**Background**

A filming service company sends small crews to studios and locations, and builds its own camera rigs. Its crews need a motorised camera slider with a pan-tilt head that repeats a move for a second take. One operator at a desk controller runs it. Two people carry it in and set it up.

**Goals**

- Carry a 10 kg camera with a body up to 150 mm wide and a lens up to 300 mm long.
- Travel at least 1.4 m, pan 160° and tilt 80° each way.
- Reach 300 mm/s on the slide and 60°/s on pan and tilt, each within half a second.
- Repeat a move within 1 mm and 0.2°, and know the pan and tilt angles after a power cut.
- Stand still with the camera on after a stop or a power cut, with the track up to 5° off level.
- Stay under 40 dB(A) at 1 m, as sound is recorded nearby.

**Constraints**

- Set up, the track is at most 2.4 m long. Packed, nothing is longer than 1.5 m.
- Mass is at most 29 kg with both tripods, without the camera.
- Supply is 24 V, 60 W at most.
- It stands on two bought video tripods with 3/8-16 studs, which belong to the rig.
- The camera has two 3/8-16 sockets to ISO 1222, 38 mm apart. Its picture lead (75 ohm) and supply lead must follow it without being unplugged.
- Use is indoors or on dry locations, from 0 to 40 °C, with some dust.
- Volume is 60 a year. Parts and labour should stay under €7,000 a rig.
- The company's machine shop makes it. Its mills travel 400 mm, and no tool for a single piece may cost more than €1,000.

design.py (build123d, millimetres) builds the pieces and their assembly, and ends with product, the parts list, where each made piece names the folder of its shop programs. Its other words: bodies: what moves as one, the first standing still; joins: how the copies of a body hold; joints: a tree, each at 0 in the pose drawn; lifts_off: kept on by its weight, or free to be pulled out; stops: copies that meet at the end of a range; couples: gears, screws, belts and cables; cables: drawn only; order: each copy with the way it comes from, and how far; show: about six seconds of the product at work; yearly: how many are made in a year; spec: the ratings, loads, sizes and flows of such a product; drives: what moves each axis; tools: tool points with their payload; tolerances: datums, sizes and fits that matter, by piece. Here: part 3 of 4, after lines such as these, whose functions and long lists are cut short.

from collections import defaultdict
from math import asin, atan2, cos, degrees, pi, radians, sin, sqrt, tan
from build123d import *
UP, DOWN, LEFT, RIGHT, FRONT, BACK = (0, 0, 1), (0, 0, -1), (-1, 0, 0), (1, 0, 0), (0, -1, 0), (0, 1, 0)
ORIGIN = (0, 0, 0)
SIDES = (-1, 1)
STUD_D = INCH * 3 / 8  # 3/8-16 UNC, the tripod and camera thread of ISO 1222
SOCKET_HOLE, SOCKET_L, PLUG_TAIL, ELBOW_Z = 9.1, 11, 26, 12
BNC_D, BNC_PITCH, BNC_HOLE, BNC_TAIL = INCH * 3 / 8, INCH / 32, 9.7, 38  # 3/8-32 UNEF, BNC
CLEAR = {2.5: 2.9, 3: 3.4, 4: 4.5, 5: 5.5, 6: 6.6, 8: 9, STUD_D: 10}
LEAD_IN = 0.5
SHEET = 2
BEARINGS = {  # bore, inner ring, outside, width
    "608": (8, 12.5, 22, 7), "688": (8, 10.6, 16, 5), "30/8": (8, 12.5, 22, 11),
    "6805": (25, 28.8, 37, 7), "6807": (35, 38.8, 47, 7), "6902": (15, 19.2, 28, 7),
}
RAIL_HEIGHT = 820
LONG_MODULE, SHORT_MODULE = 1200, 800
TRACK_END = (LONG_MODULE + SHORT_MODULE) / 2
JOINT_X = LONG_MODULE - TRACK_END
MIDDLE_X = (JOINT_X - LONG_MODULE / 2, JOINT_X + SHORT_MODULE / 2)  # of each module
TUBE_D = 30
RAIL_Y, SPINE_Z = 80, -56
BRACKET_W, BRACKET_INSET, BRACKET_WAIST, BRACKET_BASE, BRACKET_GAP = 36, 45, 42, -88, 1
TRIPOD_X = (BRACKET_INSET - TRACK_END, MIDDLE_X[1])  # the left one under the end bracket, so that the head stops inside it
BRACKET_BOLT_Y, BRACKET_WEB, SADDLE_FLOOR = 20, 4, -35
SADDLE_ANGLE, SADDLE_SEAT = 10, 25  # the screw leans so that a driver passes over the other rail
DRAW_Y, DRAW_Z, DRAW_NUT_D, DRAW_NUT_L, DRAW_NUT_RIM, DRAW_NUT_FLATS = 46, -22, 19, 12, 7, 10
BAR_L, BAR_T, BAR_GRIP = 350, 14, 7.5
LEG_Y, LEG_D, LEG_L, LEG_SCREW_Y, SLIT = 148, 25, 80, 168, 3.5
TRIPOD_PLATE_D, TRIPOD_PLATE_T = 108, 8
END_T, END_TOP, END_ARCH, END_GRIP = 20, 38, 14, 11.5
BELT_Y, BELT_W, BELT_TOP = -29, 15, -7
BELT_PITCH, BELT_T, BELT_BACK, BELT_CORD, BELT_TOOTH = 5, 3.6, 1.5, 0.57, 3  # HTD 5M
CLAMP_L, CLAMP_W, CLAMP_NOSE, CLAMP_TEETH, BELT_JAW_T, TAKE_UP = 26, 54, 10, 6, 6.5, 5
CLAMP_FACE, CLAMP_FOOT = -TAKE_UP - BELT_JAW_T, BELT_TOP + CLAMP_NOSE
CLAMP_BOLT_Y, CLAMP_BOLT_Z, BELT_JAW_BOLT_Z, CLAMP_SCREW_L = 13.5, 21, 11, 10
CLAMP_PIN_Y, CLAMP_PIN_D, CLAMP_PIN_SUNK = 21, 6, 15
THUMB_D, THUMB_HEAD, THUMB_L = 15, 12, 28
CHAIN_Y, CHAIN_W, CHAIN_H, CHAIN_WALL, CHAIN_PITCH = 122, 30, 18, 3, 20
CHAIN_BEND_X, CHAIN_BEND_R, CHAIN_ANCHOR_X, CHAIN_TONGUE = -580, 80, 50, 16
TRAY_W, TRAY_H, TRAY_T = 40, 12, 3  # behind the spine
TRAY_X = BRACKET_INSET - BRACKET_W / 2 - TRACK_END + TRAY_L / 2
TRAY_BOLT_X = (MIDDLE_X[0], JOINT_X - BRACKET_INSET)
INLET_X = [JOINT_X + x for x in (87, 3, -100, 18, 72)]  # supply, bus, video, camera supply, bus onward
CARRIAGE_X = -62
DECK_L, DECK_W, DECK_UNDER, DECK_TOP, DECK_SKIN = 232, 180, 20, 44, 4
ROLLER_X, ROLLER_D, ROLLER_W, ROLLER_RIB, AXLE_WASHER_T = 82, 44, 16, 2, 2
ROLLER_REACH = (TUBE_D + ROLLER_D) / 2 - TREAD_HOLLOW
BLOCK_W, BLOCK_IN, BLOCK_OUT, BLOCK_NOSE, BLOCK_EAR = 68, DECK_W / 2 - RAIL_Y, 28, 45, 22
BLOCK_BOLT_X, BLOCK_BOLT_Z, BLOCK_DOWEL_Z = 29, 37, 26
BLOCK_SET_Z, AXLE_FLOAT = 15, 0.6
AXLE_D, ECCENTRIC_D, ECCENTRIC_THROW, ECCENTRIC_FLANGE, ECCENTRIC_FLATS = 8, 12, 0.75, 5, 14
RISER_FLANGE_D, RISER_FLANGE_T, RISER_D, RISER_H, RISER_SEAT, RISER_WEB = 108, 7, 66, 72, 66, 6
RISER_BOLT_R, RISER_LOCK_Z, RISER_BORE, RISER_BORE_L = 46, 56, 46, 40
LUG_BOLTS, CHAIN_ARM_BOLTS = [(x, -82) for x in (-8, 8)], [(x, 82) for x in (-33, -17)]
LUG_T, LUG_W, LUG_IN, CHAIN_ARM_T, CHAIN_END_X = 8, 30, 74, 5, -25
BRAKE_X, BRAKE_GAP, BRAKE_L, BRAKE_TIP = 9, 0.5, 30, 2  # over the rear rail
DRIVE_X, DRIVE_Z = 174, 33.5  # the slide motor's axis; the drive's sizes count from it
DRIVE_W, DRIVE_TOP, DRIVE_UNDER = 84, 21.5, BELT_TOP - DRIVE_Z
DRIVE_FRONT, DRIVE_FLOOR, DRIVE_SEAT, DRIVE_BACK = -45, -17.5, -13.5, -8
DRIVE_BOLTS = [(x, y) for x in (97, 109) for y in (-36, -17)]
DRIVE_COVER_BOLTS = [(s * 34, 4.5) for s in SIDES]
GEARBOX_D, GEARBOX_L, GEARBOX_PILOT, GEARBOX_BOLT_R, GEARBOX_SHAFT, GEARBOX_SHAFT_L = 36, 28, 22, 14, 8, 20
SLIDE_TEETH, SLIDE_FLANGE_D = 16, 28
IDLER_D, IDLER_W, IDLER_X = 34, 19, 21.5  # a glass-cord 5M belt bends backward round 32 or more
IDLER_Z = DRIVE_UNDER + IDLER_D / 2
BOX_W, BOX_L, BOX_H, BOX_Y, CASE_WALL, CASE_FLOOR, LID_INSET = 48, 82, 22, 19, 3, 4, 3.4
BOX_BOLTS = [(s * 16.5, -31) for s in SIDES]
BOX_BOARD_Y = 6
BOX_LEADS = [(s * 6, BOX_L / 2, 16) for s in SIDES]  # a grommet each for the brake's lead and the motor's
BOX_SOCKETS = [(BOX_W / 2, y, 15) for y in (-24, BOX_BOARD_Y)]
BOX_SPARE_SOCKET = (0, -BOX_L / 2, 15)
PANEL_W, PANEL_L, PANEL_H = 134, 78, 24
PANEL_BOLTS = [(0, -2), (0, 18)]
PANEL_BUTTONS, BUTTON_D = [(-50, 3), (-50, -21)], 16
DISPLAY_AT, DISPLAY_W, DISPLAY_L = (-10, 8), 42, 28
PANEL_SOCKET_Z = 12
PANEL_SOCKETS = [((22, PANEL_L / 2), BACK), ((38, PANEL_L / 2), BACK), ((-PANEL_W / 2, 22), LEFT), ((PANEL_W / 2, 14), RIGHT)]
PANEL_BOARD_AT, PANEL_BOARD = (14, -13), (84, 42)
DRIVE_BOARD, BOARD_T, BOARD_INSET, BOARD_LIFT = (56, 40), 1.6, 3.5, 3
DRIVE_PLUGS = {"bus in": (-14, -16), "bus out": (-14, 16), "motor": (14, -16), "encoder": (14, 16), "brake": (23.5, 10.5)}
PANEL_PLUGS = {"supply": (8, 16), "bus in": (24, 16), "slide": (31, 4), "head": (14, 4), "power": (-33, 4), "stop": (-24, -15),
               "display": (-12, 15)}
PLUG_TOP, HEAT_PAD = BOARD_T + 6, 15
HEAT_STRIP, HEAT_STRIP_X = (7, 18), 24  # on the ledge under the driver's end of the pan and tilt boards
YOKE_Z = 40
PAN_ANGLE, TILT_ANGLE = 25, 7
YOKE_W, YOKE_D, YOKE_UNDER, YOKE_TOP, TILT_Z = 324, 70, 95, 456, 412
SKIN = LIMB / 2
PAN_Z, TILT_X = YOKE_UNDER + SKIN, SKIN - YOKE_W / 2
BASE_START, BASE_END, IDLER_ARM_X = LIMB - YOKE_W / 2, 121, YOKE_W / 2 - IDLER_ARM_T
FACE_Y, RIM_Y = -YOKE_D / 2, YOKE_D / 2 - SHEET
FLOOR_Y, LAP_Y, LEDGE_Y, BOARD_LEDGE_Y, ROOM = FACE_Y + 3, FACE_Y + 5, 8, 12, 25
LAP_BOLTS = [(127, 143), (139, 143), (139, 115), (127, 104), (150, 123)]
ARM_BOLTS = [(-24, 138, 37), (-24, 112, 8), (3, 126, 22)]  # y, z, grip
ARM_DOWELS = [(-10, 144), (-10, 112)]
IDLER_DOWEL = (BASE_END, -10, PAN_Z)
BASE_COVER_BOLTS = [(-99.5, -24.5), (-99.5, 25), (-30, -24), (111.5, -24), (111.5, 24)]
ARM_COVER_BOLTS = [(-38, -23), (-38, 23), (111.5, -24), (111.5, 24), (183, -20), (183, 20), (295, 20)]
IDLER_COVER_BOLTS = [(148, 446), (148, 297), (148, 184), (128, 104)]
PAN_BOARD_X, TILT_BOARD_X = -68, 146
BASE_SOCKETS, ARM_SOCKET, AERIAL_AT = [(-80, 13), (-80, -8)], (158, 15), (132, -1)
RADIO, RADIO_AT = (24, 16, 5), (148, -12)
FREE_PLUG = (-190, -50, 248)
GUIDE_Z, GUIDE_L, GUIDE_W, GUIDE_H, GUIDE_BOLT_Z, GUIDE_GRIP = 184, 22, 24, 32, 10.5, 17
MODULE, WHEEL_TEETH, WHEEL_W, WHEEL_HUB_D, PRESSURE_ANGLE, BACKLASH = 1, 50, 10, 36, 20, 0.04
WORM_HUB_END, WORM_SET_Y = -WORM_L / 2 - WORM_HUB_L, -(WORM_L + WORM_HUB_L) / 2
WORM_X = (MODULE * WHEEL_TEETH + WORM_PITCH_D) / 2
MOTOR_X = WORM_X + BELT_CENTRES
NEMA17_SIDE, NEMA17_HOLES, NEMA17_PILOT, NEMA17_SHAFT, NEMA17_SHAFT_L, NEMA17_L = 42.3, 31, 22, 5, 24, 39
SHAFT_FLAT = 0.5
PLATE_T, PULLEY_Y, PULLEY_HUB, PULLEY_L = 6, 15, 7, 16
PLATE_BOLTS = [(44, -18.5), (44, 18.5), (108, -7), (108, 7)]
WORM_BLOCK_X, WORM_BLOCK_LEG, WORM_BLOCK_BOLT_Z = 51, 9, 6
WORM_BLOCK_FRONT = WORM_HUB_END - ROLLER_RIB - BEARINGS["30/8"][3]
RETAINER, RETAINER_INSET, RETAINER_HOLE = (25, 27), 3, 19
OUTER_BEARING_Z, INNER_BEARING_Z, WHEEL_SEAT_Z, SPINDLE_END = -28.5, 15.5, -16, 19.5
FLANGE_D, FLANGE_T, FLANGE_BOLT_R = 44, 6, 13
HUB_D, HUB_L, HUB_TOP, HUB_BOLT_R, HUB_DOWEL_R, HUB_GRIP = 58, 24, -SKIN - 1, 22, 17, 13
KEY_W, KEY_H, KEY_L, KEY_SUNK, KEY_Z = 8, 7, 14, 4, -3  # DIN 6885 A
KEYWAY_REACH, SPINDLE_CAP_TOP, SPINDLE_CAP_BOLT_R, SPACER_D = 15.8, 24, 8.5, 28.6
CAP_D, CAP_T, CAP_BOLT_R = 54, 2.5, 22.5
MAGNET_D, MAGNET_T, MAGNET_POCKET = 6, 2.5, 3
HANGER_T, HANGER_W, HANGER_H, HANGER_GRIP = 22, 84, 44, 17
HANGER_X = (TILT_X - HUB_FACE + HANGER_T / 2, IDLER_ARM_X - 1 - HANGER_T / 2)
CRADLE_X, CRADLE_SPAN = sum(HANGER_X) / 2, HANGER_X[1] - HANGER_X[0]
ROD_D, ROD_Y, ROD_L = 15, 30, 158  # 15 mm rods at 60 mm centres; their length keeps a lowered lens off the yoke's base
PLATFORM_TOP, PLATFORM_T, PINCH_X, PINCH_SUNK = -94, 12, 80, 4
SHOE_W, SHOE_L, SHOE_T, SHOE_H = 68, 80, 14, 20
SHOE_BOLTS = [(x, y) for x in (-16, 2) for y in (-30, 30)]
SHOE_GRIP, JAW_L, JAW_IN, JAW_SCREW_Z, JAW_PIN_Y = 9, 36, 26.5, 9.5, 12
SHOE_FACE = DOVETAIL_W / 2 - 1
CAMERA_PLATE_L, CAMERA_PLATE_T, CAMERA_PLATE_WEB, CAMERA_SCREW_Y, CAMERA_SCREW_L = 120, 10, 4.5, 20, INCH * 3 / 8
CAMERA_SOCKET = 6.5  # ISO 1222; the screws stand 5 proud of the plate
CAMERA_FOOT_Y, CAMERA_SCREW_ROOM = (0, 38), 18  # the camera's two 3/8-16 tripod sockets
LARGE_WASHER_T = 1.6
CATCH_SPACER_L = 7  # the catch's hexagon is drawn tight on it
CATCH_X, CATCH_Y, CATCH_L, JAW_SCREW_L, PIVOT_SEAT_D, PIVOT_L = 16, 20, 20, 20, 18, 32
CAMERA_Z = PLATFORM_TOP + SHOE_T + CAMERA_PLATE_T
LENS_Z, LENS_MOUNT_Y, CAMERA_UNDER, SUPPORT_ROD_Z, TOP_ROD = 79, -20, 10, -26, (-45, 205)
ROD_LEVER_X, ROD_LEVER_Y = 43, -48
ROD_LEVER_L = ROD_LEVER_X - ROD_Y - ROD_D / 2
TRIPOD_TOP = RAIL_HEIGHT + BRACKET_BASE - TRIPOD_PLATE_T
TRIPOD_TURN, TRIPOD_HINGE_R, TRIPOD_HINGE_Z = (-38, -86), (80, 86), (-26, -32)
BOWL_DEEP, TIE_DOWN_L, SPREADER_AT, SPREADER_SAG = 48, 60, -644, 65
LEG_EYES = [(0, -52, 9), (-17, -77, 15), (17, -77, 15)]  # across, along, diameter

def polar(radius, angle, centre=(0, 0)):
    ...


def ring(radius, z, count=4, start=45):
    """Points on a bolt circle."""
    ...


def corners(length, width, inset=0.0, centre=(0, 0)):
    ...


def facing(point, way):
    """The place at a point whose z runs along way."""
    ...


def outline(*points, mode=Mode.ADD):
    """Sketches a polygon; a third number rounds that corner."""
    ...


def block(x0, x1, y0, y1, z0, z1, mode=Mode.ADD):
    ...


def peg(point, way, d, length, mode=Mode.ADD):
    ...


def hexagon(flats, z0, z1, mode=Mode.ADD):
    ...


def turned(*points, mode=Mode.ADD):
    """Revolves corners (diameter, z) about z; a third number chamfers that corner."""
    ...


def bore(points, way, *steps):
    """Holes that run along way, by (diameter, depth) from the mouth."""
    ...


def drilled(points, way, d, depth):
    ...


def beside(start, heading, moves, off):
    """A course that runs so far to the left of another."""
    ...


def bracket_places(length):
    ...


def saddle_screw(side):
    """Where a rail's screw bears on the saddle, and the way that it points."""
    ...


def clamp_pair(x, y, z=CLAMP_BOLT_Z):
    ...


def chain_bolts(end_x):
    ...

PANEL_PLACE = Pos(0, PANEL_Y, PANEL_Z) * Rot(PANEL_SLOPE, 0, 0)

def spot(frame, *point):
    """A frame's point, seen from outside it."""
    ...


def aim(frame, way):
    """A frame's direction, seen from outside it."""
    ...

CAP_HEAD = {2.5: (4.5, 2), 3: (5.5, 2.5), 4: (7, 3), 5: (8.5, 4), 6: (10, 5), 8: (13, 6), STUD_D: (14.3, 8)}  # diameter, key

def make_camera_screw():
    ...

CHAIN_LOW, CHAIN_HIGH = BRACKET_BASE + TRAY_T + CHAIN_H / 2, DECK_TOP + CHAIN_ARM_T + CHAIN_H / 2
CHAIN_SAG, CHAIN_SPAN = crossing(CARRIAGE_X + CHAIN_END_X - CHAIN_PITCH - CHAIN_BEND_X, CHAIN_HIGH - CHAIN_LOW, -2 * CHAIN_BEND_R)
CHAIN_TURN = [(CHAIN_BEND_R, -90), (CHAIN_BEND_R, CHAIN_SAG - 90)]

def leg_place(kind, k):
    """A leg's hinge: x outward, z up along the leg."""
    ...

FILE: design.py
def make_base_plate():
    """The camera's rod base plate and shoulder pad, sold with the two captive 3/8-16 screws that fasten it to the camera."""
    with BuildPart() as plate:
        with BuildSketch(Plane.YZ):
            outline((-55, CAMERA_Z), (45, CAMERA_Z), (130, -48, 4), (130, -34, 3), (50, -34), (50, -26), (135, -26, 4), (135, -2, 6),
                    (60, CAMERA_UNDER), (-30, CAMERA_UNDER), (-36, -14), (-60, -14, 3), (-60, -40))
        extrude(amount=40, both=True)
        drilled([(s * ROD_Y, -60, SUPPORT_ROD_Z) for s in SIDES], BACK, ROD_D, 40)
        drilled([(0, s * CAMERA_SCREW_Y, CAMERA_Z) for s in SIDES], UP, STUD_D, CAMERA_SOCKET)
        for side in SIDES:
            peg((side * ROD_LEVER_X, ROD_LEVER_Y, SUPPORT_ROD_Z), (-side, 0, 0), 10, 4)
            drilled([(side * ROD_Y, ROD_LEVER_Y, SUPPORT_ROD_Z)], (side, 0, 0), 4, ROD_LEVER_X - ROD_Y)
        peg((-48, -10, -8), RIGHT, 28, 96)  # rosettes
        bore([(0, y, CAMERA_UNDER) for y in CAMERA_FOOT_Y], DOWN, (CLEAR[STUD_D], 0), (CLEAR[STUD_D], CAMERA_PLATE_WEB),
             (CAMERA_SCREW_ROOM, CAMERA_PLATE_WEB), (CAMERA_SCREW_ROOM, CAMERA_UNDER - CAMERA_Z))
        with Locations(*[facing((0, y, CAMERA_UNDER - CAMERA_PLATE_WEB), DOWN) for y in CAMERA_FOOT_Y]):  # one with the plate
            add(make_camera_screw())
    return plate.part


def make_rod_lever():
    with BuildPart() as lever:
        turned((0, 4), (9, 4), (9, 1), (4, 1), (4, -ROD_LEVER_L), (0, -ROD_LEVER_L))
        block(-10, 10, -4, 4, 4, 11)
    return lever.part


def make_safety_catch():
    """An indexing plunger whose pin keeps the camera plate from sliding out."""
    with BuildPart() as catch:
        turned((0, CATCH_L + 17), (4, CATCH_L + 17), (4, CATCH_L), (6, CATCH_L), (6, 0), (4, 0), (4, -4, LEAD_IN), (0, -4))
        hexagon(8, CATCH_L, CATCH_L + 12)
        with Locations(Pos(0, 0, CATCH_L + 21) * Rot(0, 90, 0)):  # pull ring
            Torus(6.2, 0.8)
    return catch.part


# ---------------------------------------------------------------- where each copy stands, and in what order it goes in

TRACK = Pos(0, 0, RAIL_HEIGHT)
CARRIAGE = TRACK * Pos(CARRIAGE_X, 0, 0)
DRIVE = CARRIAGE * Pos(DRIVE_X, 0, DRIVE_Z)
BOX = DRIVE * Pos(0, BOX_Y, DRIVE_TOP)
PANEL = CARRIAGE * PANEL_PLACE
YOKE = CARRIAGE * Pos(0, 0, YOKE_Z) * Rot(0, 0, PAN_ANGLE)
BASE, ARM = YOKE * Pos(0, 0, PAN_Z), YOKE * Pos(TILT_X, 0, TILT_Z) * Rot(0, 90, 0)
CRADLE = YOKE * Pos(0, 0, TILT_Z) * Rot(TILT_ANGLE, 0, 0)
CAMERA = CRADLE * Pos(CRADLE_X, 0, 0)
CHAIN = TRACK * Pos(CHAIN_BEND_X, CHAIN_Y, CHAIN_LOW)
TRIPODS = [Pos(x, 0, TRIPOD_TOP) * Rot(0, 0, turn) for x, turn in zip(TRIPOD_X, TRIPOD_TURN)]
TO_BACK, TO_FRONT = Rot(-90, 0, 0), Rot(90, 0, 0)
SLIDE_BOARD = BOX * Pos(0, BOX_BOARD_Y, CASE_FLOOR + BOARD_LIFT) * Rot(0, 0, 90)
PAN_BOARD = BASE * Pos(PAN_BOARD_X, BOARD_LEDGE_Y + BOARD_LIFT, 0) * TO_BACK
TILT_BOARD = ARM * Pos(TILT_BOARD_X, BOARD_LEDGE_Y + BOARD_LIFT, 0) * TO_BACK * Rot(0, 0, 180)
MAIN_BOARD = PANEL * Pos(*PANEL_BOARD_AT, CASE_FLOOR + BOARD_LIFT)

# Socket, nut and plug of each service; no plug fits another service's socket.
SUPPLY, CAMERA_SUPPLY = ("Supply socket", "Socket nut", "Supply plug"), ("Camera socket", "Socket nut", "Camera plug")
BUS, VIDEO = ("Socket", "Socket nut", "Plug"), ("Video socket", "Video nut", "Video plug")
INLETS, PANEL_SERVICES = (SUPPLY, BUS, VIDEO, CAMERA_SUPPLY, BUS), (SUPPLY, BUS, BUS, BUS)

places, bodies = defaultdict(list), defaultdict(list, track=[])
joins, joints, couples, order = [], [], [], []


def copy(piece, body, place):
    places[piece].append(place)
    bodies[body].append(f"{piece}-{len(places[piece])}")
    return bodies[body][-1]


def row(piece, body, frame, points, way):
    """Copies of a round piece, each with its z along way."""
    return [copy(piece, body, frame * facing(p, way)) for p in points]


def put(names, frame=None, way=UP, travel=60):
    step = {"put": names if isinstance(names, list) else [names]}
    return {**step, "from": aim(frame, way), "travel": travel} if frame else step


def steered(name, frame, *moves):
    """A step whose way in has corners; the moves count from its place outward."""
    return {**put(name), "path": [aim(frame, move) for move in moves]}


def fit(piece, body, frame, points, way, travel=60):
    """A step that brings in screws, nuts or pins from the side that way points to."""
    return put(row(piece, body, frame, points, way), frame, way, travel)


def group(name, *steps):
    order.append({"group": name, "steps": list(steps)})
    return "@" + name


def join(names, other, how):
    joins.extend([name, other, how] for name in names)
    return names


def hinge(name, on, frame, point, way, **more):
    joints.append({"name": name, "type": "hinge", "on": on, "moves": name, "at": spot(frame, *point), "axis": aim(frame, way), **more})


def bearing(size, place, inner_body, outer_body, housing=None):
    """Both rings; the outer one is pressed into a housing that is named, and slides otherwise."""
    rings = [copy(f"Inner ring {size}", inner_body, place), copy(f"Outer ring {size}", outer_body, place)]
    if housing:
        join(rings[1:], housing, "press")
    return rings


def fit_sockets(body, frame, points, way, wall, pieces=BUS):
    """Sockets from outside, and their nuts behind the wall."""
    inward = -Vector(way)
    return [fit(pieces[0], body, frame, points, way, 25),
            fit(pieces[1], body, frame, [Vector(p) + inward * wall for p in points], inward, SOCKET_L - wall + 1)]


def build_tripods():
    eyes = [copy(f"Leg eye {d}", "track", TRIPODS[1] * leg_place(1, k) * facing((23, y, z), RIGHT))
            for k in range(3) for y, z, d in LEG_EYES]
    return [put(copy("Left tripod", "track", TRIPODS[0])), put([copy("Right tripod", "track", TRIPODS[1]), *eyes], TRACK, UP, 100)]


def tie_down():
    """Each knob comes in between two legs and goes up through its bowl."""
    return [steered(copy("Tie-down screw", "track", top * Pos(0, 0, -BOWL_DEEP)), top, (0, 0, -TIE_DOWN_L - 2), (-400, 0, 0))
            for top in TRIPODS]


def build_module(size, length, middle, tripod_x):
    frame, spots = TRACK * Pos(middle, 0, 0), bracket_places(length)
    stand, bars = tripod_x - middle, [x for x in spots if middle + x != tripod_x]
    ends = [Pos(s * length / 2, 0, 0) * Rot(0, s * 90, 0) for s in SIDES]

    def plugged(piece, place):
        tube = copy(piece, "track", place)
        nuts = [copy("Tube nut", "track", place * Pos(x, 0, 0) * TO_BACK) for x in spots]
        steps = [put(tube), put(join(nuts, tube, "crimp"), place, BACK, 20)]
        steps += [put(join([copy("Tube plug", "track", place * end)], tube, "glue"), place * end) for end in ends]
        return group(tube.lower(), *steps)

    halves = lambda piece: [copy(piece, "track", frame * Pos(x, 0, 0)) for x in spots]
    steps = [put(halves("Bracket saddle"))]
    for side in SIDES:
        head, way = saddle_screw(side)
        rail = plugged(f"{size} rail", frame * Pos(0, side * RAIL_Y, 0) * Rot(90 + side * (90 - SADDLE_ANGLE), 0, 0))
        steps += [put(rail, frame, (0, side, 0)),
                  fit("Button screw M6x25", "track", frame, [head + Vector(x, 0, 0) for x in spots], -way, 30)]
    bolts = [(x, s * BRACKET_BOLT_Y) for x in bars for s in SIDES]
    return group(
        f"{size.lower()} module", *steps,
        put(plugged(f"{size} spine", frame * Pos(0, 0, SPINE_Z) * Rot(90, 0, 0)), frame, DOWN),
        fit("Button screw M6x25", "track", frame, [(x, 0, SADDLE_FLOOR) for x in spots], UP),
        put(halves("Bracket foot"), frame, DOWN),
        put([copy("Crossbar", "track", frame * Pos(x, 0, BRACKET_BASE) * Rot(0, 0, 180 * (x < 0))) for x in bars], frame, DOWN),
        fit("Cap screw M6x50", "track", frame, [(x, y, BRACKET_BASE - BAR_GRIP) for x, y in bolts], DOWN),
        put(copy("Tripod plate", "track", frame * Pos(stand, 0, BRACKET_BASE)), frame, DOWN),
        fit("Sunk screw M6x50", "track", frame, [(stand, s * BRACKET_BOLT_Y, BRACKET_BASE - TRIPOD_PLATE_T) for s in SIDES], DOWN))


def draw_rods(frame, start, end, length):
    """Two rods along x, with a knurled nut against the faces at start and at end."""
    pair = lambda x: [(x, s * DRAW_Y, DRAW_Z) for s in SIDES]
    return [fit(f"Draw rod {length}", "track", frame, pair((start + end + length) / 2), RIGHT, length + 10),
            fit("Draw nut", "track", frame, pair(start), LEFT, 20), fit("Draw nut", "track", frame, pair(end), RIGHT, 20)]


def build_track():
    reach, tubes = BRACKET_INSET + BRACKET_W / 2, [(JOINT_X, -RAIL_Y, 0), (JOINT_X, RAIL_Y, 0), (JOINT_X, 0, SPINE_Z)]
    return group("track", put(build_module("Long", LONG_MODULE, MIDDLE_X[0], TRIPOD_X[0])),
                 put(row("Joiner", "track", TRACK, tubes, LEFT), TRACK, RIGHT),
                 put(build_module("Short", SHORT_MODULE, MIDDLE_X[1], TRIPOD_X[1]), TRACK, RIGHT),
                 *draw_rods(TRACK, JOINT_X - reach, JOINT_X + reach, 150))


def close_track():
    """Belt, clamps and end plates, once the carriage is on; the draw screws tension the belt to 80 N."""
    steps = [{**put(copy("Belt loop", "carriage", DRIVE * Pos(0, BELT_Y, 0))), "in_place": "threaded"},
             {**put(copy("Slide belt", "track", TRACK * Pos(0, BELT_Y, 0))), "in_place": "threaded"}]
    locks = clamp_pair((CLAMP_FACE - CLAMP_L) / 2, CLAMP_PIN_Y, CLAMP_BOLT_Z + CLAMP_PIN_D / 2 + CLAMP_SCREW_L)
    for side, name, knobs in ((-1, "left", locks[1:]), (1, "right", locks)):
        end = TRACK * Pos(side * TRACK_END, 0, 0) * Rot(0, 0, 90 - side * 90)
        clamp, plate = end * Pos(0, side * BELT_Y, 0), copy("End plate", "track", end)
        pins = row("Dowel 6x40", "track", clamp, clamp_pair(CLAMP_PIN_SUNK, CLAMP_PIN_Y), LEFT)
        steps += [steered(copy("Belt clamp", "track", clamp), clamp, (-0.5, 0, 0), (0, 0, 70)),
                  put(copy("Belt jaw", "track", clamp), clamp, RIGHT, 20),
                  fit("Sunk screw M4x16", "track", clamp, clamp_pair(-TAKE_UP, CLAMP_BOLT_Y, BELT_JAW_BOLT_Z), RIGHT, 30),
                  put(group(f"{name} end plate", put(plate), put(join(pins, plate, "press"), end, LEFT)), end, RIGHT, 40),
                  fit("Cap screw M8x35", "track", end, [(END_GRIP, s * RAIL_Y, 0) for s in SIDES], RIGHT),
                  *draw_rods(end, -BRACKET_INSET - BRACKET_W / 2, END_T, 110),
                  fit("Cap screw M4x40", "track", clamp, clamp_pair(END_T, CLAMP_BOLT_Y), RIGHT),
                  fit("Clamp screw", "track", clamp, knobs, UP), fit("Bumper", "track", clamp, [(-CLAMP_L, 0, CLAMP_BOLT_Z)], LEFT, 20)]
    return [*steps, put(copy("Drive cover", "carriage", DRIVE * Pos(0, DRIVE_FRONT, 0) * TO_FRONT), DRIVE, UP, 80),
            fit("Button screw M4x10", "carriage", DRIVE, [(x, DRIVE_FRONT - SHEET, z) for x, z in DRIVE_COVER_BOLTS], FRONT, 20)]


def fit_legs():
    """Both legs at the right end, and the wing screws that stay in two of the empty clamps."""
    bars = places["Crossbar"]
    legs = join(row("Leg", "track", bars[3], [(0, s * LEG_Y, 0) for s in SIDES], UP), "Crossbar-4", "clamp")
    wings = [bars[k] * Pos(-BRACKET_W / 2, side * LEG_SCREW_Y, -BAR_T / 2) * Rot(0, -90, 0) * Rot(0, 0, turn)
             for k, side, turn in ((3, -1, 0), (3, 1, 90), (0, -1, 180), (2, -1, 270))]
    return [put(legs, bars[3], DOWN), *[put(copy("Wing screw", "track", wing), wing) for wing in wings],
            put(row("Swivel foot", "track", bars[3], [(0, s * LEG_Y, -LEG_L) for s in SIDES], UP), bars[3], DOWN)]


def fit_chain():
    tray = TRACK * Pos(0, CHAIN_Y, BRACKET_BASE)
    inlets, anchor = [([(x, 0, 0)], service) for x, service in zip(INLET_X, INLETS)], chain_bolts(CHAIN_ANCHOR_X)
    moving = [(x, CHAIN_Y + y, DECK_TOP + CHAIN_ARM_T + CHAIN_WALL) for x, y in chain_bolts(CHAIN_END_X)]
    return [put(copy("Chain tray", "track", tray * Pos(TRAY_X, 0, 0)), tray, BACK, 100),
            fit("Sunk screw M4x25", "track", tray, [(x, 0, TRAY_T) for x in TRAY_BOLT_X], UP, 30),
            fit("Star nut", "track", tray, [(x, 0, -BAR_T) for x in TRAY_BOLT_X], DOWN),
            *[step for at, service in inlets for step in fit_sockets("track", tray, at, DOWN, TRAY_T, service)],
            *[fit(service[2], "track", tray, at, DOWN) for at, service in inlets],
            put([copy("Chain end", "track", TRACK * Pos(CHAIN_ANCHOR_X, CHAIN_Y, CHAIN_LOW)), copy("Lower chain", "track", CHAIN),
                 copy("Chain bend", "chain bend", CHAIN), copy("Upper chain", "carriage", CHAIN),
                 copy("Chain end", "carriage", CARRIAGE * Pos(CHAIN_END_X, CHAIN_Y, CHAIN_HIGH))], TRACK, UP, 20),
            fit("Cap screw M3x10", "track", tray, [(x, y, TRAY_T + CHAIN_WALL) for x, y in anchor], UP, 20),
            fit("Nut M3", "track", tray, [(x, y, 0) for x, y in anchor], DOWN),
            fit("Cap screw M3x8", "carriage", CARRIAGE, moving, UP)]


def build_wheel(name, piece, spacer, width, place, size="608"):
    """A roller or idler on its two bearings."""
    deep, wheel = BEARINGS[size][3], copy(piece, name, place)
    hinge(name, "carriage", place, ORIGIN, UP)
    return wheel, group(name, put(wheel),
                        put(bearing(size, place * Pos(0, 0, -width / 2), "carriage", name, wheel), place, DOWN),
                        put(copy(spacer, "carriage", place * Pos(0, 0, deep - width / 2)), place),
                        put(bearing(size, place * Pos(0, 0, width / 2 - deep), "carriage", name, wheel), place))

def build_roller_block(name, frame, rail):
    half, reach, body = ROLLER_W / 2, ROLLER_REACH, "carriage"

    def roller(which, point, way):
        wheel, unit = build_wheel(f"{name} {which} roller", "Roller", "Roller spacer", ROLLER_W, frame * facing(point, way))
        couples.append({"follows": unit[1:], "drive": "slide", "between": [wheel, rail], "friction": True})
        return unit

    steps = [put(copy("Roller block", body, frame)), put(roller("side", (0, reach, 0), UP), frame, BACK),
             *[put(row("Axle washer", body, frame, [(0, reach, s * (half + AXLE_WASHER_T))], (0, 0, -s)), frame, BACK) for s in SIDES],
             fit("Shoulder screw 8x40", body, frame, [(0, reach, -BLOCK_EAR)], DOWN),
             fit("Set screw M4x5", body, frame, [(0, reach + AXLE_D / 2 + 5, s * BLOCK_SET_Z) for s in SIDES], BACK),
             fit("Flange nut", body, frame, [(0, reach, BLOCK_EAR)], UP),
             put(copy("Eccentric bush", body, frame * Pos(ECCENTRIC_THROW, BLOCK_OUT, -reach) * TO_BACK), frame, BACK)]
    for which, z, screw, nut, y in (("top", reach, "8x35", "Brass nut", BLOCK_OUT),
                                    ("low", -reach, "8x40", "Flange nut", BLOCK_OUT + ECCENTRIC_FLANGE)):
        steps += [fit("Axle washer", body, frame, [(0, BLOCK_IN, z)], FRONT), put(roller(which, (0, 0, z), BACK), frame, FRONT),
                  fit(f"Shoulder screw {screw}", body, frame, [(0, -half, z)], FRONT), fit(nut, body, frame, [(0, y, z)], BACK)]
    return group(f"{name} block", *steps)


def fit_board(piece, size, body, place):
    holes = corners(*size, BOARD_INSET)
    return [fit("Board spacer", body, place, [(x, y, -BOARD_LIFT) for x, y in holes], UP), put(copy(piece, body, place), place),
            fit("Button screw M3x8", body, place, [(x, y, BOARD_T) for x, y in holes], UP)]


def fit_head_board(place, housing):
    """A drive board in the yoke, on a strip that leads its driver's heat into the limb."""
    strip = copy("Heat strip", "yoke", place * Pos(HEAT_STRIP_X, 0, -BOARD_LIFT))
    return [put(join([strip], housing, "glue"), place), *fit_board("Drive board", DRIVE_BOARD, "yoke", place)]


def set_screw(body, place, shaft_d, z):
    return fit("Set screw M3x4", body, place, [(shaft_d / 2 - SHAFT_FLAT + 4, 0, z)], RIGHT, 12)


def fit_pulley(piece, body, place, shaft_d):
    return [put(copy(piece, body, place), place), set_screw(body, place, shaft_d, PULLEY_HUB / 2)]


def build_slide_drive():
    body, rotor, motor = "carriage", "slide rotor", DRIVE * Pos(0, DRIVE_SEAT, 0) * TO_FRONT * Rot(0, 0, -90)
    pulley = motor * Pos(0, 0, DRIVE_SEAT - BELT_Y)
    hinge(rotor, body, motor, ORIGIN, UP)
    couples.append({"follows": rotor, "drive": "slide", "ratio": 360 / (SLIDE_TEETH * BELT_PITCH),
                    "between": ["Slide pulley-1", "Slide belt-1"], "belt": "Belt loop-1"})
    steps = [put(copy("Drive housing", body, DRIVE)),
             put([copy("Slide motor", body, motor), copy("Slide rotor", rotor, motor)], DRIVE, BACK),
             fit("Button screw M3x8", body, motor, ring(GEARBOX_BOLT_R, DRIVE_SEAT - DRIVE_FLOOR), UP),
             put(copy("Slide pulley", rotor, pulley), pulley),
             fit("Set screw M4x5", rotor, pulley, [(GEARBOX_SHAFT / 2 - SHAFT_FLAT + 5, 0, 0)], RIGHT)]
    for side, name in zip(SIDES, ("left idler", "right idler")):
        at = lambda y: (side * IDLER_X, y, IDLER_Z)
        wheel, unit = build_wheel(name, "Belt idler", "Idler spacer", IDLER_W, DRIVE * facing(at(BELT_Y), FRONT))
        couples.append({"follows": name, "drive": "slide", "between": [wheel, "Slide belt-1"], "friction": True})
        steps += [fit("Axle washer", body, DRIVE, [at(DRIVE_FLOOR)], FRONT), put(unit, DRIVE, FRONT),
                  fit("Shoulder screw 8x30", body, DRIVE, [at(BELT_Y - IDLER_W / 2)], FRONT),
                  fit("Flange nut", body, DRIVE, [at(DRIVE_BACK)], BACK, 12)]
    box = copy("Driver box", body, BOX)
    return group("slide drive", *steps, put(box, BOX),
                 fit("Cap screw M4x10", body, BOX, [(x, y, CASE_FLOOR) for x, y in BOX_BOLTS], UP),
                 put(join([copy("Heat pad", body, SLIDE_BOARD * Pos(DRIVE_PLUGS["motor"][0], 0, -BOARD_LIFT))], box, "glue"), BOX),
                 *fit_board("Drive board", DRIVE_BOARD, body, SLIDE_BOARD),
                 fit("Grommet", body, BOX, BOX_LEADS, BACK),
                 *fit_sockets(body, BOX, BOX_SOCKETS, RIGHT, CASE_WALL), fit("Plug", body, BOX, BOX_SOCKETS, RIGHT),
                 *fit_sockets(body, BOX, [BOX_SPARE_SOCKET], FRONT, CASE_WALL),
                 put(copy("Driver lid", body, BOX * Pos(0, 0, BOX_H)), BOX),
                 fit("Button screw M2.5x8", body, BOX, [(x, y, BOX_H + SHEET) for x, y in corners(BOX_W, BOX_L, LID_INSET)], UP))


def fit_panel():
    body = "carriage"
    face = copy("Panel face", body, PANEL * Pos(0, 0, PANEL_H))
    front = group("panel front", put(face),
                  fit("Push button", body, PANEL, [(x, y, PANEL_H + SHEET) for x, y in PANEL_BUTTONS], UP),
                  put([copy("Button nut", body, PANEL * Pos(x, y, PANEL_H - 2.5)) for x, y in PANEL_BUTTONS], PANEL, DOWN),
                  put(join([copy("Display", body, PANEL * Pos(*DISPLAY_AT, PANEL_H))], face, "glue"), PANEL, DOWN))
    sockets = [([(*point, PANEL_SOCKET_Z)], way, service) for (point, way), service in zip(PANEL_SOCKETS, PANEL_SERVICES)]
    return [put(copy("Panel bracket", body, CARRIAGE), CARRIAGE),
            fit("Button screw M5x16", body, CARRIAGE, [(x, y, DECK_TOP + LUG_T) for x, y in LUG_BOLTS], UP),
            put(copy("Panel case", body, PANEL), PANEL),
            fit("Sunk screw M4x12", body, PANEL, [(x, y, CASE_FLOOR) for x, y in PANEL_BOLTS], UP),
            *fit_board("Panel board", PANEL_BOARD, body, MAIN_BOARD),
            *[step for at, way, service in sockets for step in fit_sockets(body, PANEL, at, way, CASE_WALL, service)],
            *[fit(service[2], body, PANEL, at, way, 25) for at, way, service in sockets],
            put(front, PANEL),
            fit("Button screw M2.5x8", body, PANEL, [(x, y, PANEL_H + SHEET) for x, y in corners(PANEL_W, PANEL_L, LID_INSET)], UP)]


def build_carriage():
    body = "carriage"
    deck = copy("Deck", body, CARRIAGE)
    steps = [put(deck)]
    for side, depth, rail in ((-1, "front", "Long rail-1"), (1, "rear", "Long rail-2")):
        for end, hand in zip(SIDES, ("left", "right")):
            frame = CARRIAGE * Pos(end * ROLLER_X, side * RAIL_Y, 0) * Rot(0, 0, 90 - side * 90)
            pins = row("Dowel 4x12", body, frame, [(s * BLOCK_BOLT_X, BLOCK_IN - 6, BLOCK_DOWEL_Z) for s in SIDES], BACK)
            steps += [put(join(pins, deck, "press"), frame, BACK), put(build_roller_block(f"{depth} {hand}", frame, rail), frame, BACK),
                      fit("Button screw M5x30", body, frame, [(s * BLOCK_BOLT_X, BLOCK_OUT, BLOCK_BOLT_Z) for s in SIDES], BACK)]
    return group("carriage", *steps, put(build_slide_drive(), CARRIAGE),
                 fit("Button screw M5x16", body, CARRIAGE, [(x, y, DECK_TOP + LUG_T) for x, y in DRIVE_BOLTS], UP),
                 put(copy("Chain arm", body, CARRIAGE * Pos(0, 0, DECK_TOP)), CARRIAGE),
                 fit("Button screw M5x16", body, CARRIAGE, [(x, y, DECK_TOP + CHAIN_ARM_T) for x, y in CHAIN_ARM_BOLTS], UP),
                 fit("Brake screw", "brake", CARRIAGE, [(BRAKE_X, RAIL_Y, TUBE_D / 2 + BRAKE_GAP + BRAKE_TIP + BRAKE_L)], UP),
                 *fit_panel(), *fit_head())


def build_worm_drive(axis, limb, wheel_turn):
    """Motor, belt and worm on their plate; the worm stands as the wheel's turn in the limb asks."""
    body, back, (journal, _, _, width) = "yoke", LEDGE_Y + PLATE_T, BEARINGS["688"]
    shaft, motor = limb * Pos(WORM_X, 0, 0) * TO_BACK, limb * Pos(MOTOR_X, LEDGE_Y, 0) * TO_BACK
    worm, rotor, turned_shaft = f"{axis} worm", f"{axis} rotor", shaft * Rot(0, 0, -WHEEL_TEETH * wheel_turn)
    front = limb * Pos(WORM_X, WORM_BLOCK_FRONT, 0) * TO_FRONT
    hinge(worm, body, shaft, ORIGIN, UP)
    hinge(rotor, body, motor, ORIGIN, UP)
    plate, holder = copy("Drive plate", body, limb), copy("Worm block", body, limb)
    # The thrust bearing sets the shaft's line. The second bearing goes in after the plate is tight, finds its place on that line, and
    # is fixed there by a gap-filling retaining compound.
    second = bearing("688", shaft * Pos(0, 0, back - width), worm, body)
    join(second[1:], plate, "glue")
    arbor = group(f"{axis} worm shaft", put(copy("Worm shaft", worm, turned_shaft)), put(copy("Worm", worm, turned_shaft), front),
                  put(copy("Roller spacer", worm, shaft * Pos(0, 0, WORM_HUB_END - ROLLER_RIB)), front),
                  set_screw(worm, turned_shaft, journal, WORM_SET_Y))
    return group(
        f"{axis} drive", put(holder), put(bearing("30/8", shaft * Pos(0, 0, WORM_BLOCK_FRONT), worm, body, holder), front),
        put(copy("Bearing retainer", body, front), front),
        fit("Button screw M3x8", body, front, [(x, y, SHEET) for x, y in corners(*RETAINER, RETAINER_INSET)], UP),
        put(join(row("Dowel 3x10", body, limb, [(WORM_BLOCK_X, LEDGE_Y - 5, 0)], BACK), holder, "press"), limb, BACK),
        put(arbor, limb, BACK), fit("Washer M5", worm, front, [ORIGIN], UP), fit("Button screw M5x10", worm, front, [(0, 0, 1)], UP),
        put(plate, limb, BACK),
        fit("Cap screw M3x12", body, limb, [(WORM_BLOCK_X, back, s * WORM_BLOCK_BOLT_Z) for s in SIDES], BACK), put(second, limb, BACK),
        put([copy("Axis motor", body, motor), copy("Axis rotor", rotor, motor)], limb, FRONT),
        fit("Cap screw M3x10", body, motor, [(x, y, PLATE_T) for x, y in corners(NEMA17_HOLES, NEMA17_HOLES)], UP),
        *fit_pulley("Worm pulley", worm, turned_shaft * Pos(0, 0, PULLEY_Y), journal),
        *fit_pulley("Motor pulley", rotor, motor * Pos(0, 0, PULLEY_Y - LEDGE_Y), NEMA17_SHAFT),
        {**put(copy("Axis belt", body, shaft * Pos(0, 0, PULLEY_Y + PULLEY_HUB + 1.5))), "in_place": "wound"})


def fit_axis(axis, housing, limb, seats, spindle, output, wheel_turn):
    """The steps that make a limb an axis. seats: the bearings' frame in the limb; spindle: the same as the output body stands."""
    body, number = "yoke", len(places["Spindle"]) + 1
    shaft = copy("Spindle", output, spindle)
    key = copy("Key", output, spindle * Pos(BEARINGS["6805"][0] / 2 - KEY_SUNK, 0, KEY_Z))
    # Each main bearing is pressed by its tight ring while its other ring slides: the large one onto the spindle, the small one into
    # the limb. A retaining compound that can be undone takes up the large one's play in the limb.
    large = bearing("6807", seats * Pos(0, 0, OUTER_BEARING_Z), output, body)
    join(large[:1], shaft, "press")
    join(large[1:], housing, "glue")
    cap = copy("Spindle cap", output, spindle)
    keyed = group(f"{axis} spindle", put(shaft), put(large, seats), put(join([key], shaft, "press"), spindle, RIGHT),
                  put(copy("Hub", output, spindle), spindle, DOWN),
                  fit("Cap screw M4x20", output, spindle, ring(FLANGE_BOLT_R, HUB_TOP - FLANGE_T - HUB_GRIP), DOWN))
    drive = build_worm_drive(axis, limb, wheel_turn)
    couples.extend([
        {"follows": f"{axis} worm", "drive": axis, "ratio": WHEEL_TEETH * (1 if axis == "pan" else -1),
         "between": [f"Worm-{number}", f"Worm wheel-{number}"]},
        {"follows": f"{axis} rotor", "drive": f"{axis} worm", "between": [f"Motor pulley-{number}", f"Worm pulley-{number}"],
         "belt": f"Axis belt-{number}"}])
    return [put(housing), steered(copy("Worm wheel", output, spindle), seats, (0, 0, 4), (0, 70, 0)), put(keyed, seats, DOWN),
            put(row("Wheel spacer", output, spindle, [(0, 0, INNER_BEARING_Z)], DOWN), seats),
            put(bearing("6805", seats * Pos(0, 0, INNER_BEARING_Z), output, body, housing), seats),
            put(cap, seats), fit("Sunk screw M3x10", output, spindle, ring(SPINDLE_CAP_BOLT_R, SPINDLE_CAP_TOP), UP),
            put(join([copy("Magnet", output, spindle * Pos(0, 0, SPINDLE_CAP_TOP - MAGNET_POCKET))], cap, "glue"), seats),
            put(copy("Encoder board", body, seats * Pos(0, 0, SKIN - CAP_T) * Rot(0, 180, 0)), seats),
            put(copy("Bearing cap", body, seats * Pos(0, 0, SKIN - CAP_T)), seats),
            fit("Sunk screw M3x10", body, seats, ring(CAP_BOLT_R, SKIN, 3, 60), UP),
            steered(drive, limb, (4.5, 0, 0), (0, 70, 0)),
            fit("Cap screw M4x14", body, limb, [(x, LEDGE_Y + PLATE_T, z) for x, z in PLATE_BOLTS], BACK)]


def elbow(limb, point, turn):
    """The place of an elbow plug on a limb's front; its x is the way that the lead leaves."""
    return limb * Pos(point[0], FACE_Y, point[1]) * TO_FRONT * Rot(0, 0, turn)


ELBOWS = [elbow(BASE, BASE_SOCKETS[0], 185), elbow(BASE, BASE_SOCKETS[1], 170), elbow(ARM, ARM_SOCKET, -30)]


def build_cradle():
    body, deck = "cradle", CAMERA * Pos(0, 0, PLATFORM_TOP)
    hanger = CRADLE * Pos(HANGER_X[1], 0, 0) * Rot(0, 0, 180)
    platform, right = copy("Platform", body, deck), copy("Hanger", body, hanger)
    rods = [copy("Hanger rod", body, CAMERA * Pos(x, y, 0)) for x, y in corners(CRADLE_SPAN, 2 * ROD_Y)]
    pinch = lambda side: [(s * PINCH_X, side * (HANGER_W / 2 - PINCH_SUNK), -PLATFORM_T / 2) for s in SIDES]
    ends = lambda below: [(x, y, HANGER_H / 2 - ROD_L - below) for x, y in corners(CRADLE_SPAN, 2 * ROD_Y)]
    return group("cradle", put(platform), put(join(rods, platform, "clamp"), deck),
                 fit("Pivot washer", body, CAMERA, ends(0), DOWN), fit("Button screw M6x12", body, CAMERA, ends(LARGE_WASHER_T), DOWN),
                 *[fit("Cap screw M4x20", body, deck, pinch(s), (0, s, 0)) for s in SIDES],
                 put(right, hanger), *rod_screws(hanger),
                 put(join(row("Pivot pin", body, hanger, [(HANGER_T / 2, 0, 0)], LEFT), right, "press"), hanger, RIGHT))


def rod_screws(hanger):
    return [fit("Sunk screw M4x16", "cradle", hanger, [(0, s * HANGER_W / 2, 0)], (0, s, 0)) for s in SIDES]


def build_head():
    body, hanger, wall = "yoke", CRADLE * Pos(HANGER_X[0], 0, 0), FLOOR_Y - FACE_Y
    base = fit_axis("pan", copy("Yoke base", body, BASE), BASE, BASE, CARRIAGE * Pos(0, 0, YOKE_Z + PAN_Z), "carriage", -PAN_ANGLE)
    left = copy("Hanger", "cradle", hanger)
    pin = row("Dowel 4x12", "cradle", hanger, [(-HANGER_T / 2 - 6, 0, -HUB_DOWEL_R)], RIGHT)
    pinned = group("left hanger", put(left), put(join(pin, left, "press"), hanger, LEFT))
    arm = group(
        "drive arm",
        *fit_axis("tilt", copy("Drive arm", body, ARM), ARM, ARM * Rot(0, 180, 0), CRADLE * Pos(TILT_X, 0, 0) * Rot(0, -90, 0),
                  "cradle", TILT_ANGLE),
        *fit_sockets(body, ARM, [(ARM_SOCKET[0], FACE_Y, ARM_SOCKET[1])], FRONT, wall),
        *fit_sockets(body, ARM, [(AERIAL_AT[0], FACE_Y, AERIAL_AT[1])], FRONT, wall, ("Aerial socket", "Aerial nut")),
        put(join([copy("Radio", body, ARM * Pos(RADIO_AT[0], FLOOR_Y, RADIO_AT[1]) * TO_BACK)], "Drive arm-1", "glue"), ARM, BACK, 80),
        *fit_head_board(TILT_BOARD, "Drive arm-1"),
        put(pinned, hanger, RIGHT),
        fit("Cap screw M4x25", "cradle", hanger, [(x, y, z) for y, z, x in ring(HUB_BOLT_R, HANGER_GRIP - HANGER_T / 2)], RIGHT),
        put(build_cradle(), hanger, DOWN), *rod_screws(hanger))
    thin, side = copy("Idler arm", body, YOKE), YOKE * Pos(YOKE_W / 2, 0, GUIDE_Z)
    pivot = bearing("6902", YOKE * facing((IDLER_ARM_X + 1, 0, TILT_Z), RIGHT), "cradle", body, thin)
    idler = group("idler arm", put(thin), put(pivot, YOKE, LEFT), put(copy("Side block", body, side), side, RIGHT),
                  fit("Cap screw M4x25", body, side, [(GUIDE_GRIP, 0, s * GUIDE_BOLT_Z) for s in SIDES], RIGHT))
    back, pivot_end = YOKE_D / 2, HANGER_X[1] - HANGER_T / 2 + PIVOT_L
    return group(
        "head", *base, *fit_sockets(body, BASE, [(x, FACE_Y, z) for x, z in BASE_SOCKETS], FRONT, wall),
        *fit_head_board(PAN_BOARD, "Yoke base-1"),
        put(join(row("Dowel 4x12", body, YOKE, [(BASE_START + 6, y, z) for y, z in ARM_DOWELS], LEFT), "Yoke base-1", "press"), YOKE, LEFT),
        steered(arm, YOKE, (-8, 0, 0), (0, 0, 80)),
        *[fit(f"Cap screw M5x{grip + 8}", body, YOKE, [(BASE_START - grip, y, z)], LEFT) for y, z, grip in ARM_BOLTS],
        put(join(row("Dowel 4x12", body, YOKE * Pos(IDLER_DOWEL), [(-6, 0, 0)], RIGHT), "Yoke base-1", "press"), YOKE, RIGHT),
        put(idler, YOKE, RIGHT), fit("Pivot washer", "cradle", CRADLE, [(pivot_end, 0, 0)], RIGHT),
        fit("Button screw M6x12", "cradle", CRADLE, [(pivot_end + LARGE_WASHER_T, 0, 0)], RIGHT),
        fit("Sunk screw M4x12", body, YOKE, [(x, FACE_Y, z) for x, z in LAP_BOLTS], FRONT),
        put(copy("Base cover", body, YOKE * Pos(0, back, 0) * TO_FRONT), YOKE, BACK),
        fit("Button screw M3x12", body, BASE, [(x, back, z) for x, z in BASE_COVER_BOLTS], BACK),
        fit("Button screw M3x12", body, YOKE, [(x, back, z) for x, z in IDLER_COVER_BOLTS], BACK),
        put(copy("Arm cover", body, ARM * Pos(0, back, 0) * TO_FRONT), ARM, BACK),
        fit("Button screw M3x12", body, ARM, [(x, back, z) for x, z in ARM_COVER_BOLTS], BACK),
        put([copy("Elbow plug", body, place) for place in ELBOWS], YOKE, FRONT))


def fit_head():
    body, riser = "carriage", CARRIAGE * Pos(0, 0, DECK_TOP)
    return [put(copy("Riser", body, riser), riser), fit("Sunk screw M5x16", body, riser, ring(RISER_BOLT_R, RISER_FLANGE_T), UP),
            put(join(row("Dowel 4x12", body, riser, [(-HUB_DOWEL_R, 0, RISER_SEAT - 6)], UP), "Riser-1", "press"), riser),
            put(build_head(), riser), fit("Head screw", body, riser, [(0, 0, RISER_SEAT - RISER_WEB)], DOWN, 120),
            steered(row("Thumb screw", body, riser, [(CAP_HEAD[STUD_D][0] / 2 + THUMB_L, 0, RISER_LOCK_Z)], RIGHT), riser, (35, 0, 0),
                    (0, 0, 15), (0, 200, 0))]


def fit_camera():
    body, shoe = "cradle", CAMERA * Pos(0, 0, PLATFORM_TOP)
    lens = CAMERA * facing((0, LENS_MOUNT_Y, LENS_Z), FRONT)
    unit = [copy("Camera", body, CAMERA), copy("Lens", body, lens), copy("Lens barrel", body, lens * Pos(0, 0, 215)),
            *[copy("Lens ring", body, lens * Pos(0, 0, z)) for z in (122, 152, 182)],
            *row("Top rod", body, CAMERA, [(-14, *TOP_ROD)], RIGHT)]
    camera = group("camera", put(copy("Camera base", body, CAMERA)),
                   fit("Support rod", body, CAMERA, [(s * ROD_Y, -20, SUPPORT_ROD_Z) for s in SIDES], FRONT),
                   *[fit("Rod lever", body, CAMERA, [(s * ROD_LEVER_X, ROD_LEVER_Y, SUPPORT_ROD_Z)], (s, 0, 0)) for s in SIDES],
                   put(unit, CAMERA), put(copy("Camera plate", body, shoe * Pos(0, 0, SHOE_T)), shoe, DOWN),
                   fit("Camera screw", body, CAMERA, [(0, s * CAMERA_SCREW_Y, CAMERA_Z - CAMERA_PLATE_WEB) for s in SIDES], DOWN))
    pins = row("Dowel 4x20", body, shoe, [(SHOE_FACE - 10, s * JAW_PIN_Y, JAW_SCREW_Z) for s in SIDES], RIGHT)
    clamp = group("shoe", put(copy("Camera shoe", body, shoe)), put(join(pins, "Camera shoe-1", "press"), shoe, RIGHT),
                  put(copy("Shoe jaw", body, shoe), shoe, RIGHT), fit("Jaw screw", body, shoe, [(SHOE_W / 2, 0, JAW_SCREW_Z)], RIGHT))
    return [put(clamp, shoe), fit("Cap screw M4x20", body, shoe, [(x, y, SHOE_GRIP) for x, y in SHOE_BOLTS], UP),
            put(camera, shoe, FRONT, 260), fit("Catch spacer", body, shoe, [(CATCH_X, CATCH_Y, 0)], DOWN, 20),
            fit("Safety catch", body, shoe, [(CATCH_X, CATCH_Y, CATCH_L - CATCH_SPACER_L)], DOWN, 30)]


def build_rig():
    return [*build_tripods(), put(build_track(), TRACK), *tie_down(), put(build_carriage(), TRACK, LEFT, TRACK_END + 250),
            *close_track(), *fit_chain(), *fit_legs(), *fit_camera(), put(copy("Free plug", "yoke", YOKE * Pos(*FREE_PLUG)), YOKE, LEFT)]


# Screws and nuts that aren't turned by hand go in with medium threadlocker.
# Worms and wheels are coated with a tacky synthetic gear grease (PAO with PTFE, NLGI 2), which suits bronze and spares the belts.
order.extend(build_rig())


# ---------------------------------------------------------------- leads

def via(body, frame, *stations):
    """Points (x, y, z, direction) of a lead."""
    return [[body, spot(frame, x, y, z), aim(frame, Vector(way).normalized())] for x, y, z, way in stations]


def lead(d, *stretches, finish="black rubber"):
    return {"d": d, "finish": finish, "through": [station for stretch in stretches for station in stretch]}


def ribbon(*stretches):
    """A flat lead inside a housing, by its thickness."""
    return lead(1.4, *stretches, finish="grey plastic")


def plugged(body, board, at, way):
    return via(body, board, (*at, PLUG_TOP, way))


def coil(frame, radius, turns, start, rise, spread):
    """Spare lead, wound about a frame's z; negative turns wind it clockwise, seen from +z."""
    step = 45 * turns / abs(turns)
    angles = [start + step * k for k in range(8 * abs(turns) + 1)]
    return via("track", frame,
               *[(*polar(radius + spread * k / 8, a), rise * k / 8, (*polar(1, a + 2 * step), 0)) for k, a in enumerate(angles)])


def chain_stations(y, inward):
    """Anchor, the points round the bend, and the carriage's end; inward is toward the bend's centre."""
    path = beside((0, 0), 180, CHAIN_TURN, -inward)
    marks = [k / 4 for k in range(5)]
    return [*via("track", TRACK, (CHAIN_ANCHOR_X - CHAIN_PITCH, CHAIN_Y + y, CHAIN_LOW + inward, LEFT)),
            *via("chain bend", CHAIN, *[((path @ t).X, y, (path @ t).Y, ((path % t).X, 0, (path % t).Y)) for t in marks]),
            *via("carriage", CARRIAGE, (CHAIN_END_X - CHAIN_PITCH, CHAIN_Y + y, CHAIN_HIGH - inward, (1, 0, tan(radians(CHAIN_SAG)))))]


def through_chain(inlet, y, inward=0):
    """From an inlet socket's back, along the tray and through the chain."""
    x, top = INLET_X[inlet], BRACKET_BASE + SOCKET_L
    return [*via("track", TRACK, (x, CHAIN_Y, top, UP), (x - 16, CHAIN_Y + y, top + 16, LEFT),
                 (CHAIN_ANCHOR_X, CHAIN_Y + y, CHAIN_LOW, LEFT)),
            *chain_stations(y, inward), *via("carriage", CARRIAGE, (CHAIN_END_X + CHAIN_TONGUE, CHAIN_Y + y, CHAIN_HIGH, RIGHT))]


def panel_plug(k, depth, way):
    """A point on the axis of one of the panel's sockets; way is 1 outward."""
    point, out = PANEL_SOCKETS[k]
    return via("carriage", PANEL * facing((*point, PANEL_SOCKET_Z), out), (0, 0, depth, (0, 0, way)))


def box_plug(k, depth, way):
    return via("carriage", BOX * facing(BOX_SOCKETS[k], RIGHT), (0, 0, depth, (0, 0, way)))


def elbow_tail(k, way):
    return via("yoke", ELBOWS[k], (PLUG_TAIL, 0, ELBOW_Z, way))


def floor_leads():
    """From the inlets down to the coils that hang on the right tripod and lie on the floor."""
    tails = [BRACKET_BASE - (BNC_TAIL if service is VIDEO else PLUG_TAIL) for service in INLETS]
    drop = lambda k, *stations: via("track", TRACK, (INLET_X[k], CHAIN_Y, tails[k], DOWN), *stations)
    floor, hung = Pos(-165, 710, 3), TRACK * Pos(290, 275, -440) * Rot(0, 0, 75) * Rot(90, 0, 0)
    return [
        lead(6, drop(0, (280, 175, -225, (-0.1, 0.5, -1)), (277, 230, -292, (0.1, 1, -0.9))), coil(hung, 120, -3, 90, 6, -10)),
        lead(6, drop(1, (155, 155, -285, DOWN), (195, 195, -340, (1, 0.7, 0))), coil(hung * Pos(0, 0, -8), 112, -3, 90, -6, -12)),
        lead(6, drop(3, (165, 170, -268, DOWN), (205, 205, -304, (1, 0.7, -0.1))), coil(hung * Pos(0, 0, -16), 126, -3, 90, -6, -8)),
        lead(6, drop(2, (40, 150, -248, (-0.7, 0.3, -1)), (-179, 330, -517, (-0.4, 0.6, -1)), (-217, 420, -682, (-0.2, 0.7, -1))),
             coil(floor * Pos(0, 0, 20), 160, 5, 265, -4, -8)),
        lead(4, drop(4, (220, 150, -185, (-0.7, 0.5, -1)), (157, 220, -279, (-0.4, 0.8, -1)), (87, 450, -509, (-0.5, 1, -1)),
                     (-30, 620, -690, (-0.4, 1, -1))),
             coil(floor * Pos(0, 0, 30), 135, 2, 25, -4, -8))]


def carriage_leads():
    past_riser = lambda x: via("carriage", CARRIAGE, (x, 60, 70, FRONT), (x, -45, 78, (-0.3, -1, 0.2)))
    return [
        lead(4, through_chain(0, -9), past_riser(52), panel_plug(0, PLUG_TAIL, -1)),
        lead(4, through_chain(1, 9), past_riser(60), panel_plug(1, PLUG_TAIL, -1)),
        # The loops to head and camera are long enough for half a turn of pan and a quarter of tilt each way.
        *[lead(4, through_chain(inlet, y, inward), via("carriage", CARRIAGE, (75 - y, 160, 80, (0, 1, 0.7))),
               via("yoke", YOKE, (-10, 75 + y, 160, (-0.6, -0.3, 1)), (-40, 85 + y, 315, (-0.5, 0.2, 1)),
                   (-165, 130 + y, 390, (-0.3, 0.6, 1))),
               via("cradle", CAMERA, (-61, 150 + 4 * y, 85, RIGHT))) for inlet, y, inward in ((2, 0, 3.5), (3, 4.5, -3.5))],
        lead(4, panel_plug(3, PLUG_TAIL, 1),
             via("carriage", PANEL, (108, 0, 20, (0, -1, 0.5)), (70, -13, 29, LEFT), (26, -34, 29, (0, -1, -0.1)), (32, -50, 10, DOWN)),
             via("carriage", CARRIAGE, (70, -160, -8, (1, 0.4, 0.1)), (200, -118, 30, (1, 0.3, 0.1)), (318, -30, 32, (0, 1, 0.4)),
                 (280, 0, 58, (-1, 0, 0.4))),
             box_plug(0, PLUG_TAIL, -1)),
        lead(4, through_chain(4, -4.5), via("carriage", CARRIAGE, (200, 118, 52, (1, -0.2, -0.1)), (290, 62, 40, FRONT)),
             box_plug(1, PLUG_TAIL, -1)),
        lead(4, panel_plug(2, PLUG_TAIL, 1),
             via("carriage", CARRIAGE, (-150, -75, 58, BACK), (-150, 10, 56, (-0.4, 1, 0)), (-205, 0, 58, FRONT),
                 (-185, -110, 125, (0.3, -0.5, 1))),
             elbow_tail(0, LEFT)),
        lead(3, elbow_tail(1, RIGHT),
             via("yoke", YOKE, (-149, -45, 90, DOWN), (-100, 10, 84, (1, 1, 0)), (-35, 55, 130, (0.1, 0.2, 1)),
                 (-35, 85, 295, (0, 0.6, 1))),
             via("cradle", CAMERA, (-85, 130, 30, UP), (-61, 130, 85, RIGHT))),
        lead(4, elbow_tail(2, RIGHT), via("yoke", YOKE, (-152, -60, 265, UP), (-152, -50, 305, UP), (-160, -45, 340, LEFT),
                                          (-174, -46, 312, (-0.3, 0, -1)), (*FREE_PLUG, DOWN)))]


def panel_leads():
    body, button_z = "carriage", PANEL_H - 8
    plug = lambda name, way: plugged(body, MAIN_BOARD, PANEL_PLUGS[name], way)
    over = lambda x, y, way: via(body, PANEL, (x, y, PANEL_H - 4.5, way))
    poles = [ribbon(plug(name, UP), over(x + 21 + 5 * k, y - 7 + 3 * k + 2 * s, LEFT),
                    via(body, PANEL, (x + BUTTON_D / 2, y + 2 * s, button_z, LEFT)))
             for k, (name, (x, y)) in enumerate(zip(("power", "stop"), PANEL_BUTTONS)) for s in SIDES]
    return [
        ribbon(panel_plug(0, -SOCKET_L, -1), over(22, 9, FRONT), plug("supply", DOWN)),
        ribbon(panel_plug(1, -SOCKET_L, -1), over(38, 9, FRONT), plug("bus in", DOWN)),
        ribbon(panel_plug(2, -SOCKET_L, -1), over(22, -7, (1, -0.3, 0)), plug("head", DOWN)),
        ribbon(panel_plug(3, -SOCKET_L, -1), over(45, -3, FRONT), plug("slide", DOWN)),
        ribbon(plug("display", UP), via(body, PANEL, (2, 2, PANEL_H - 2.5, UP))), *poles]
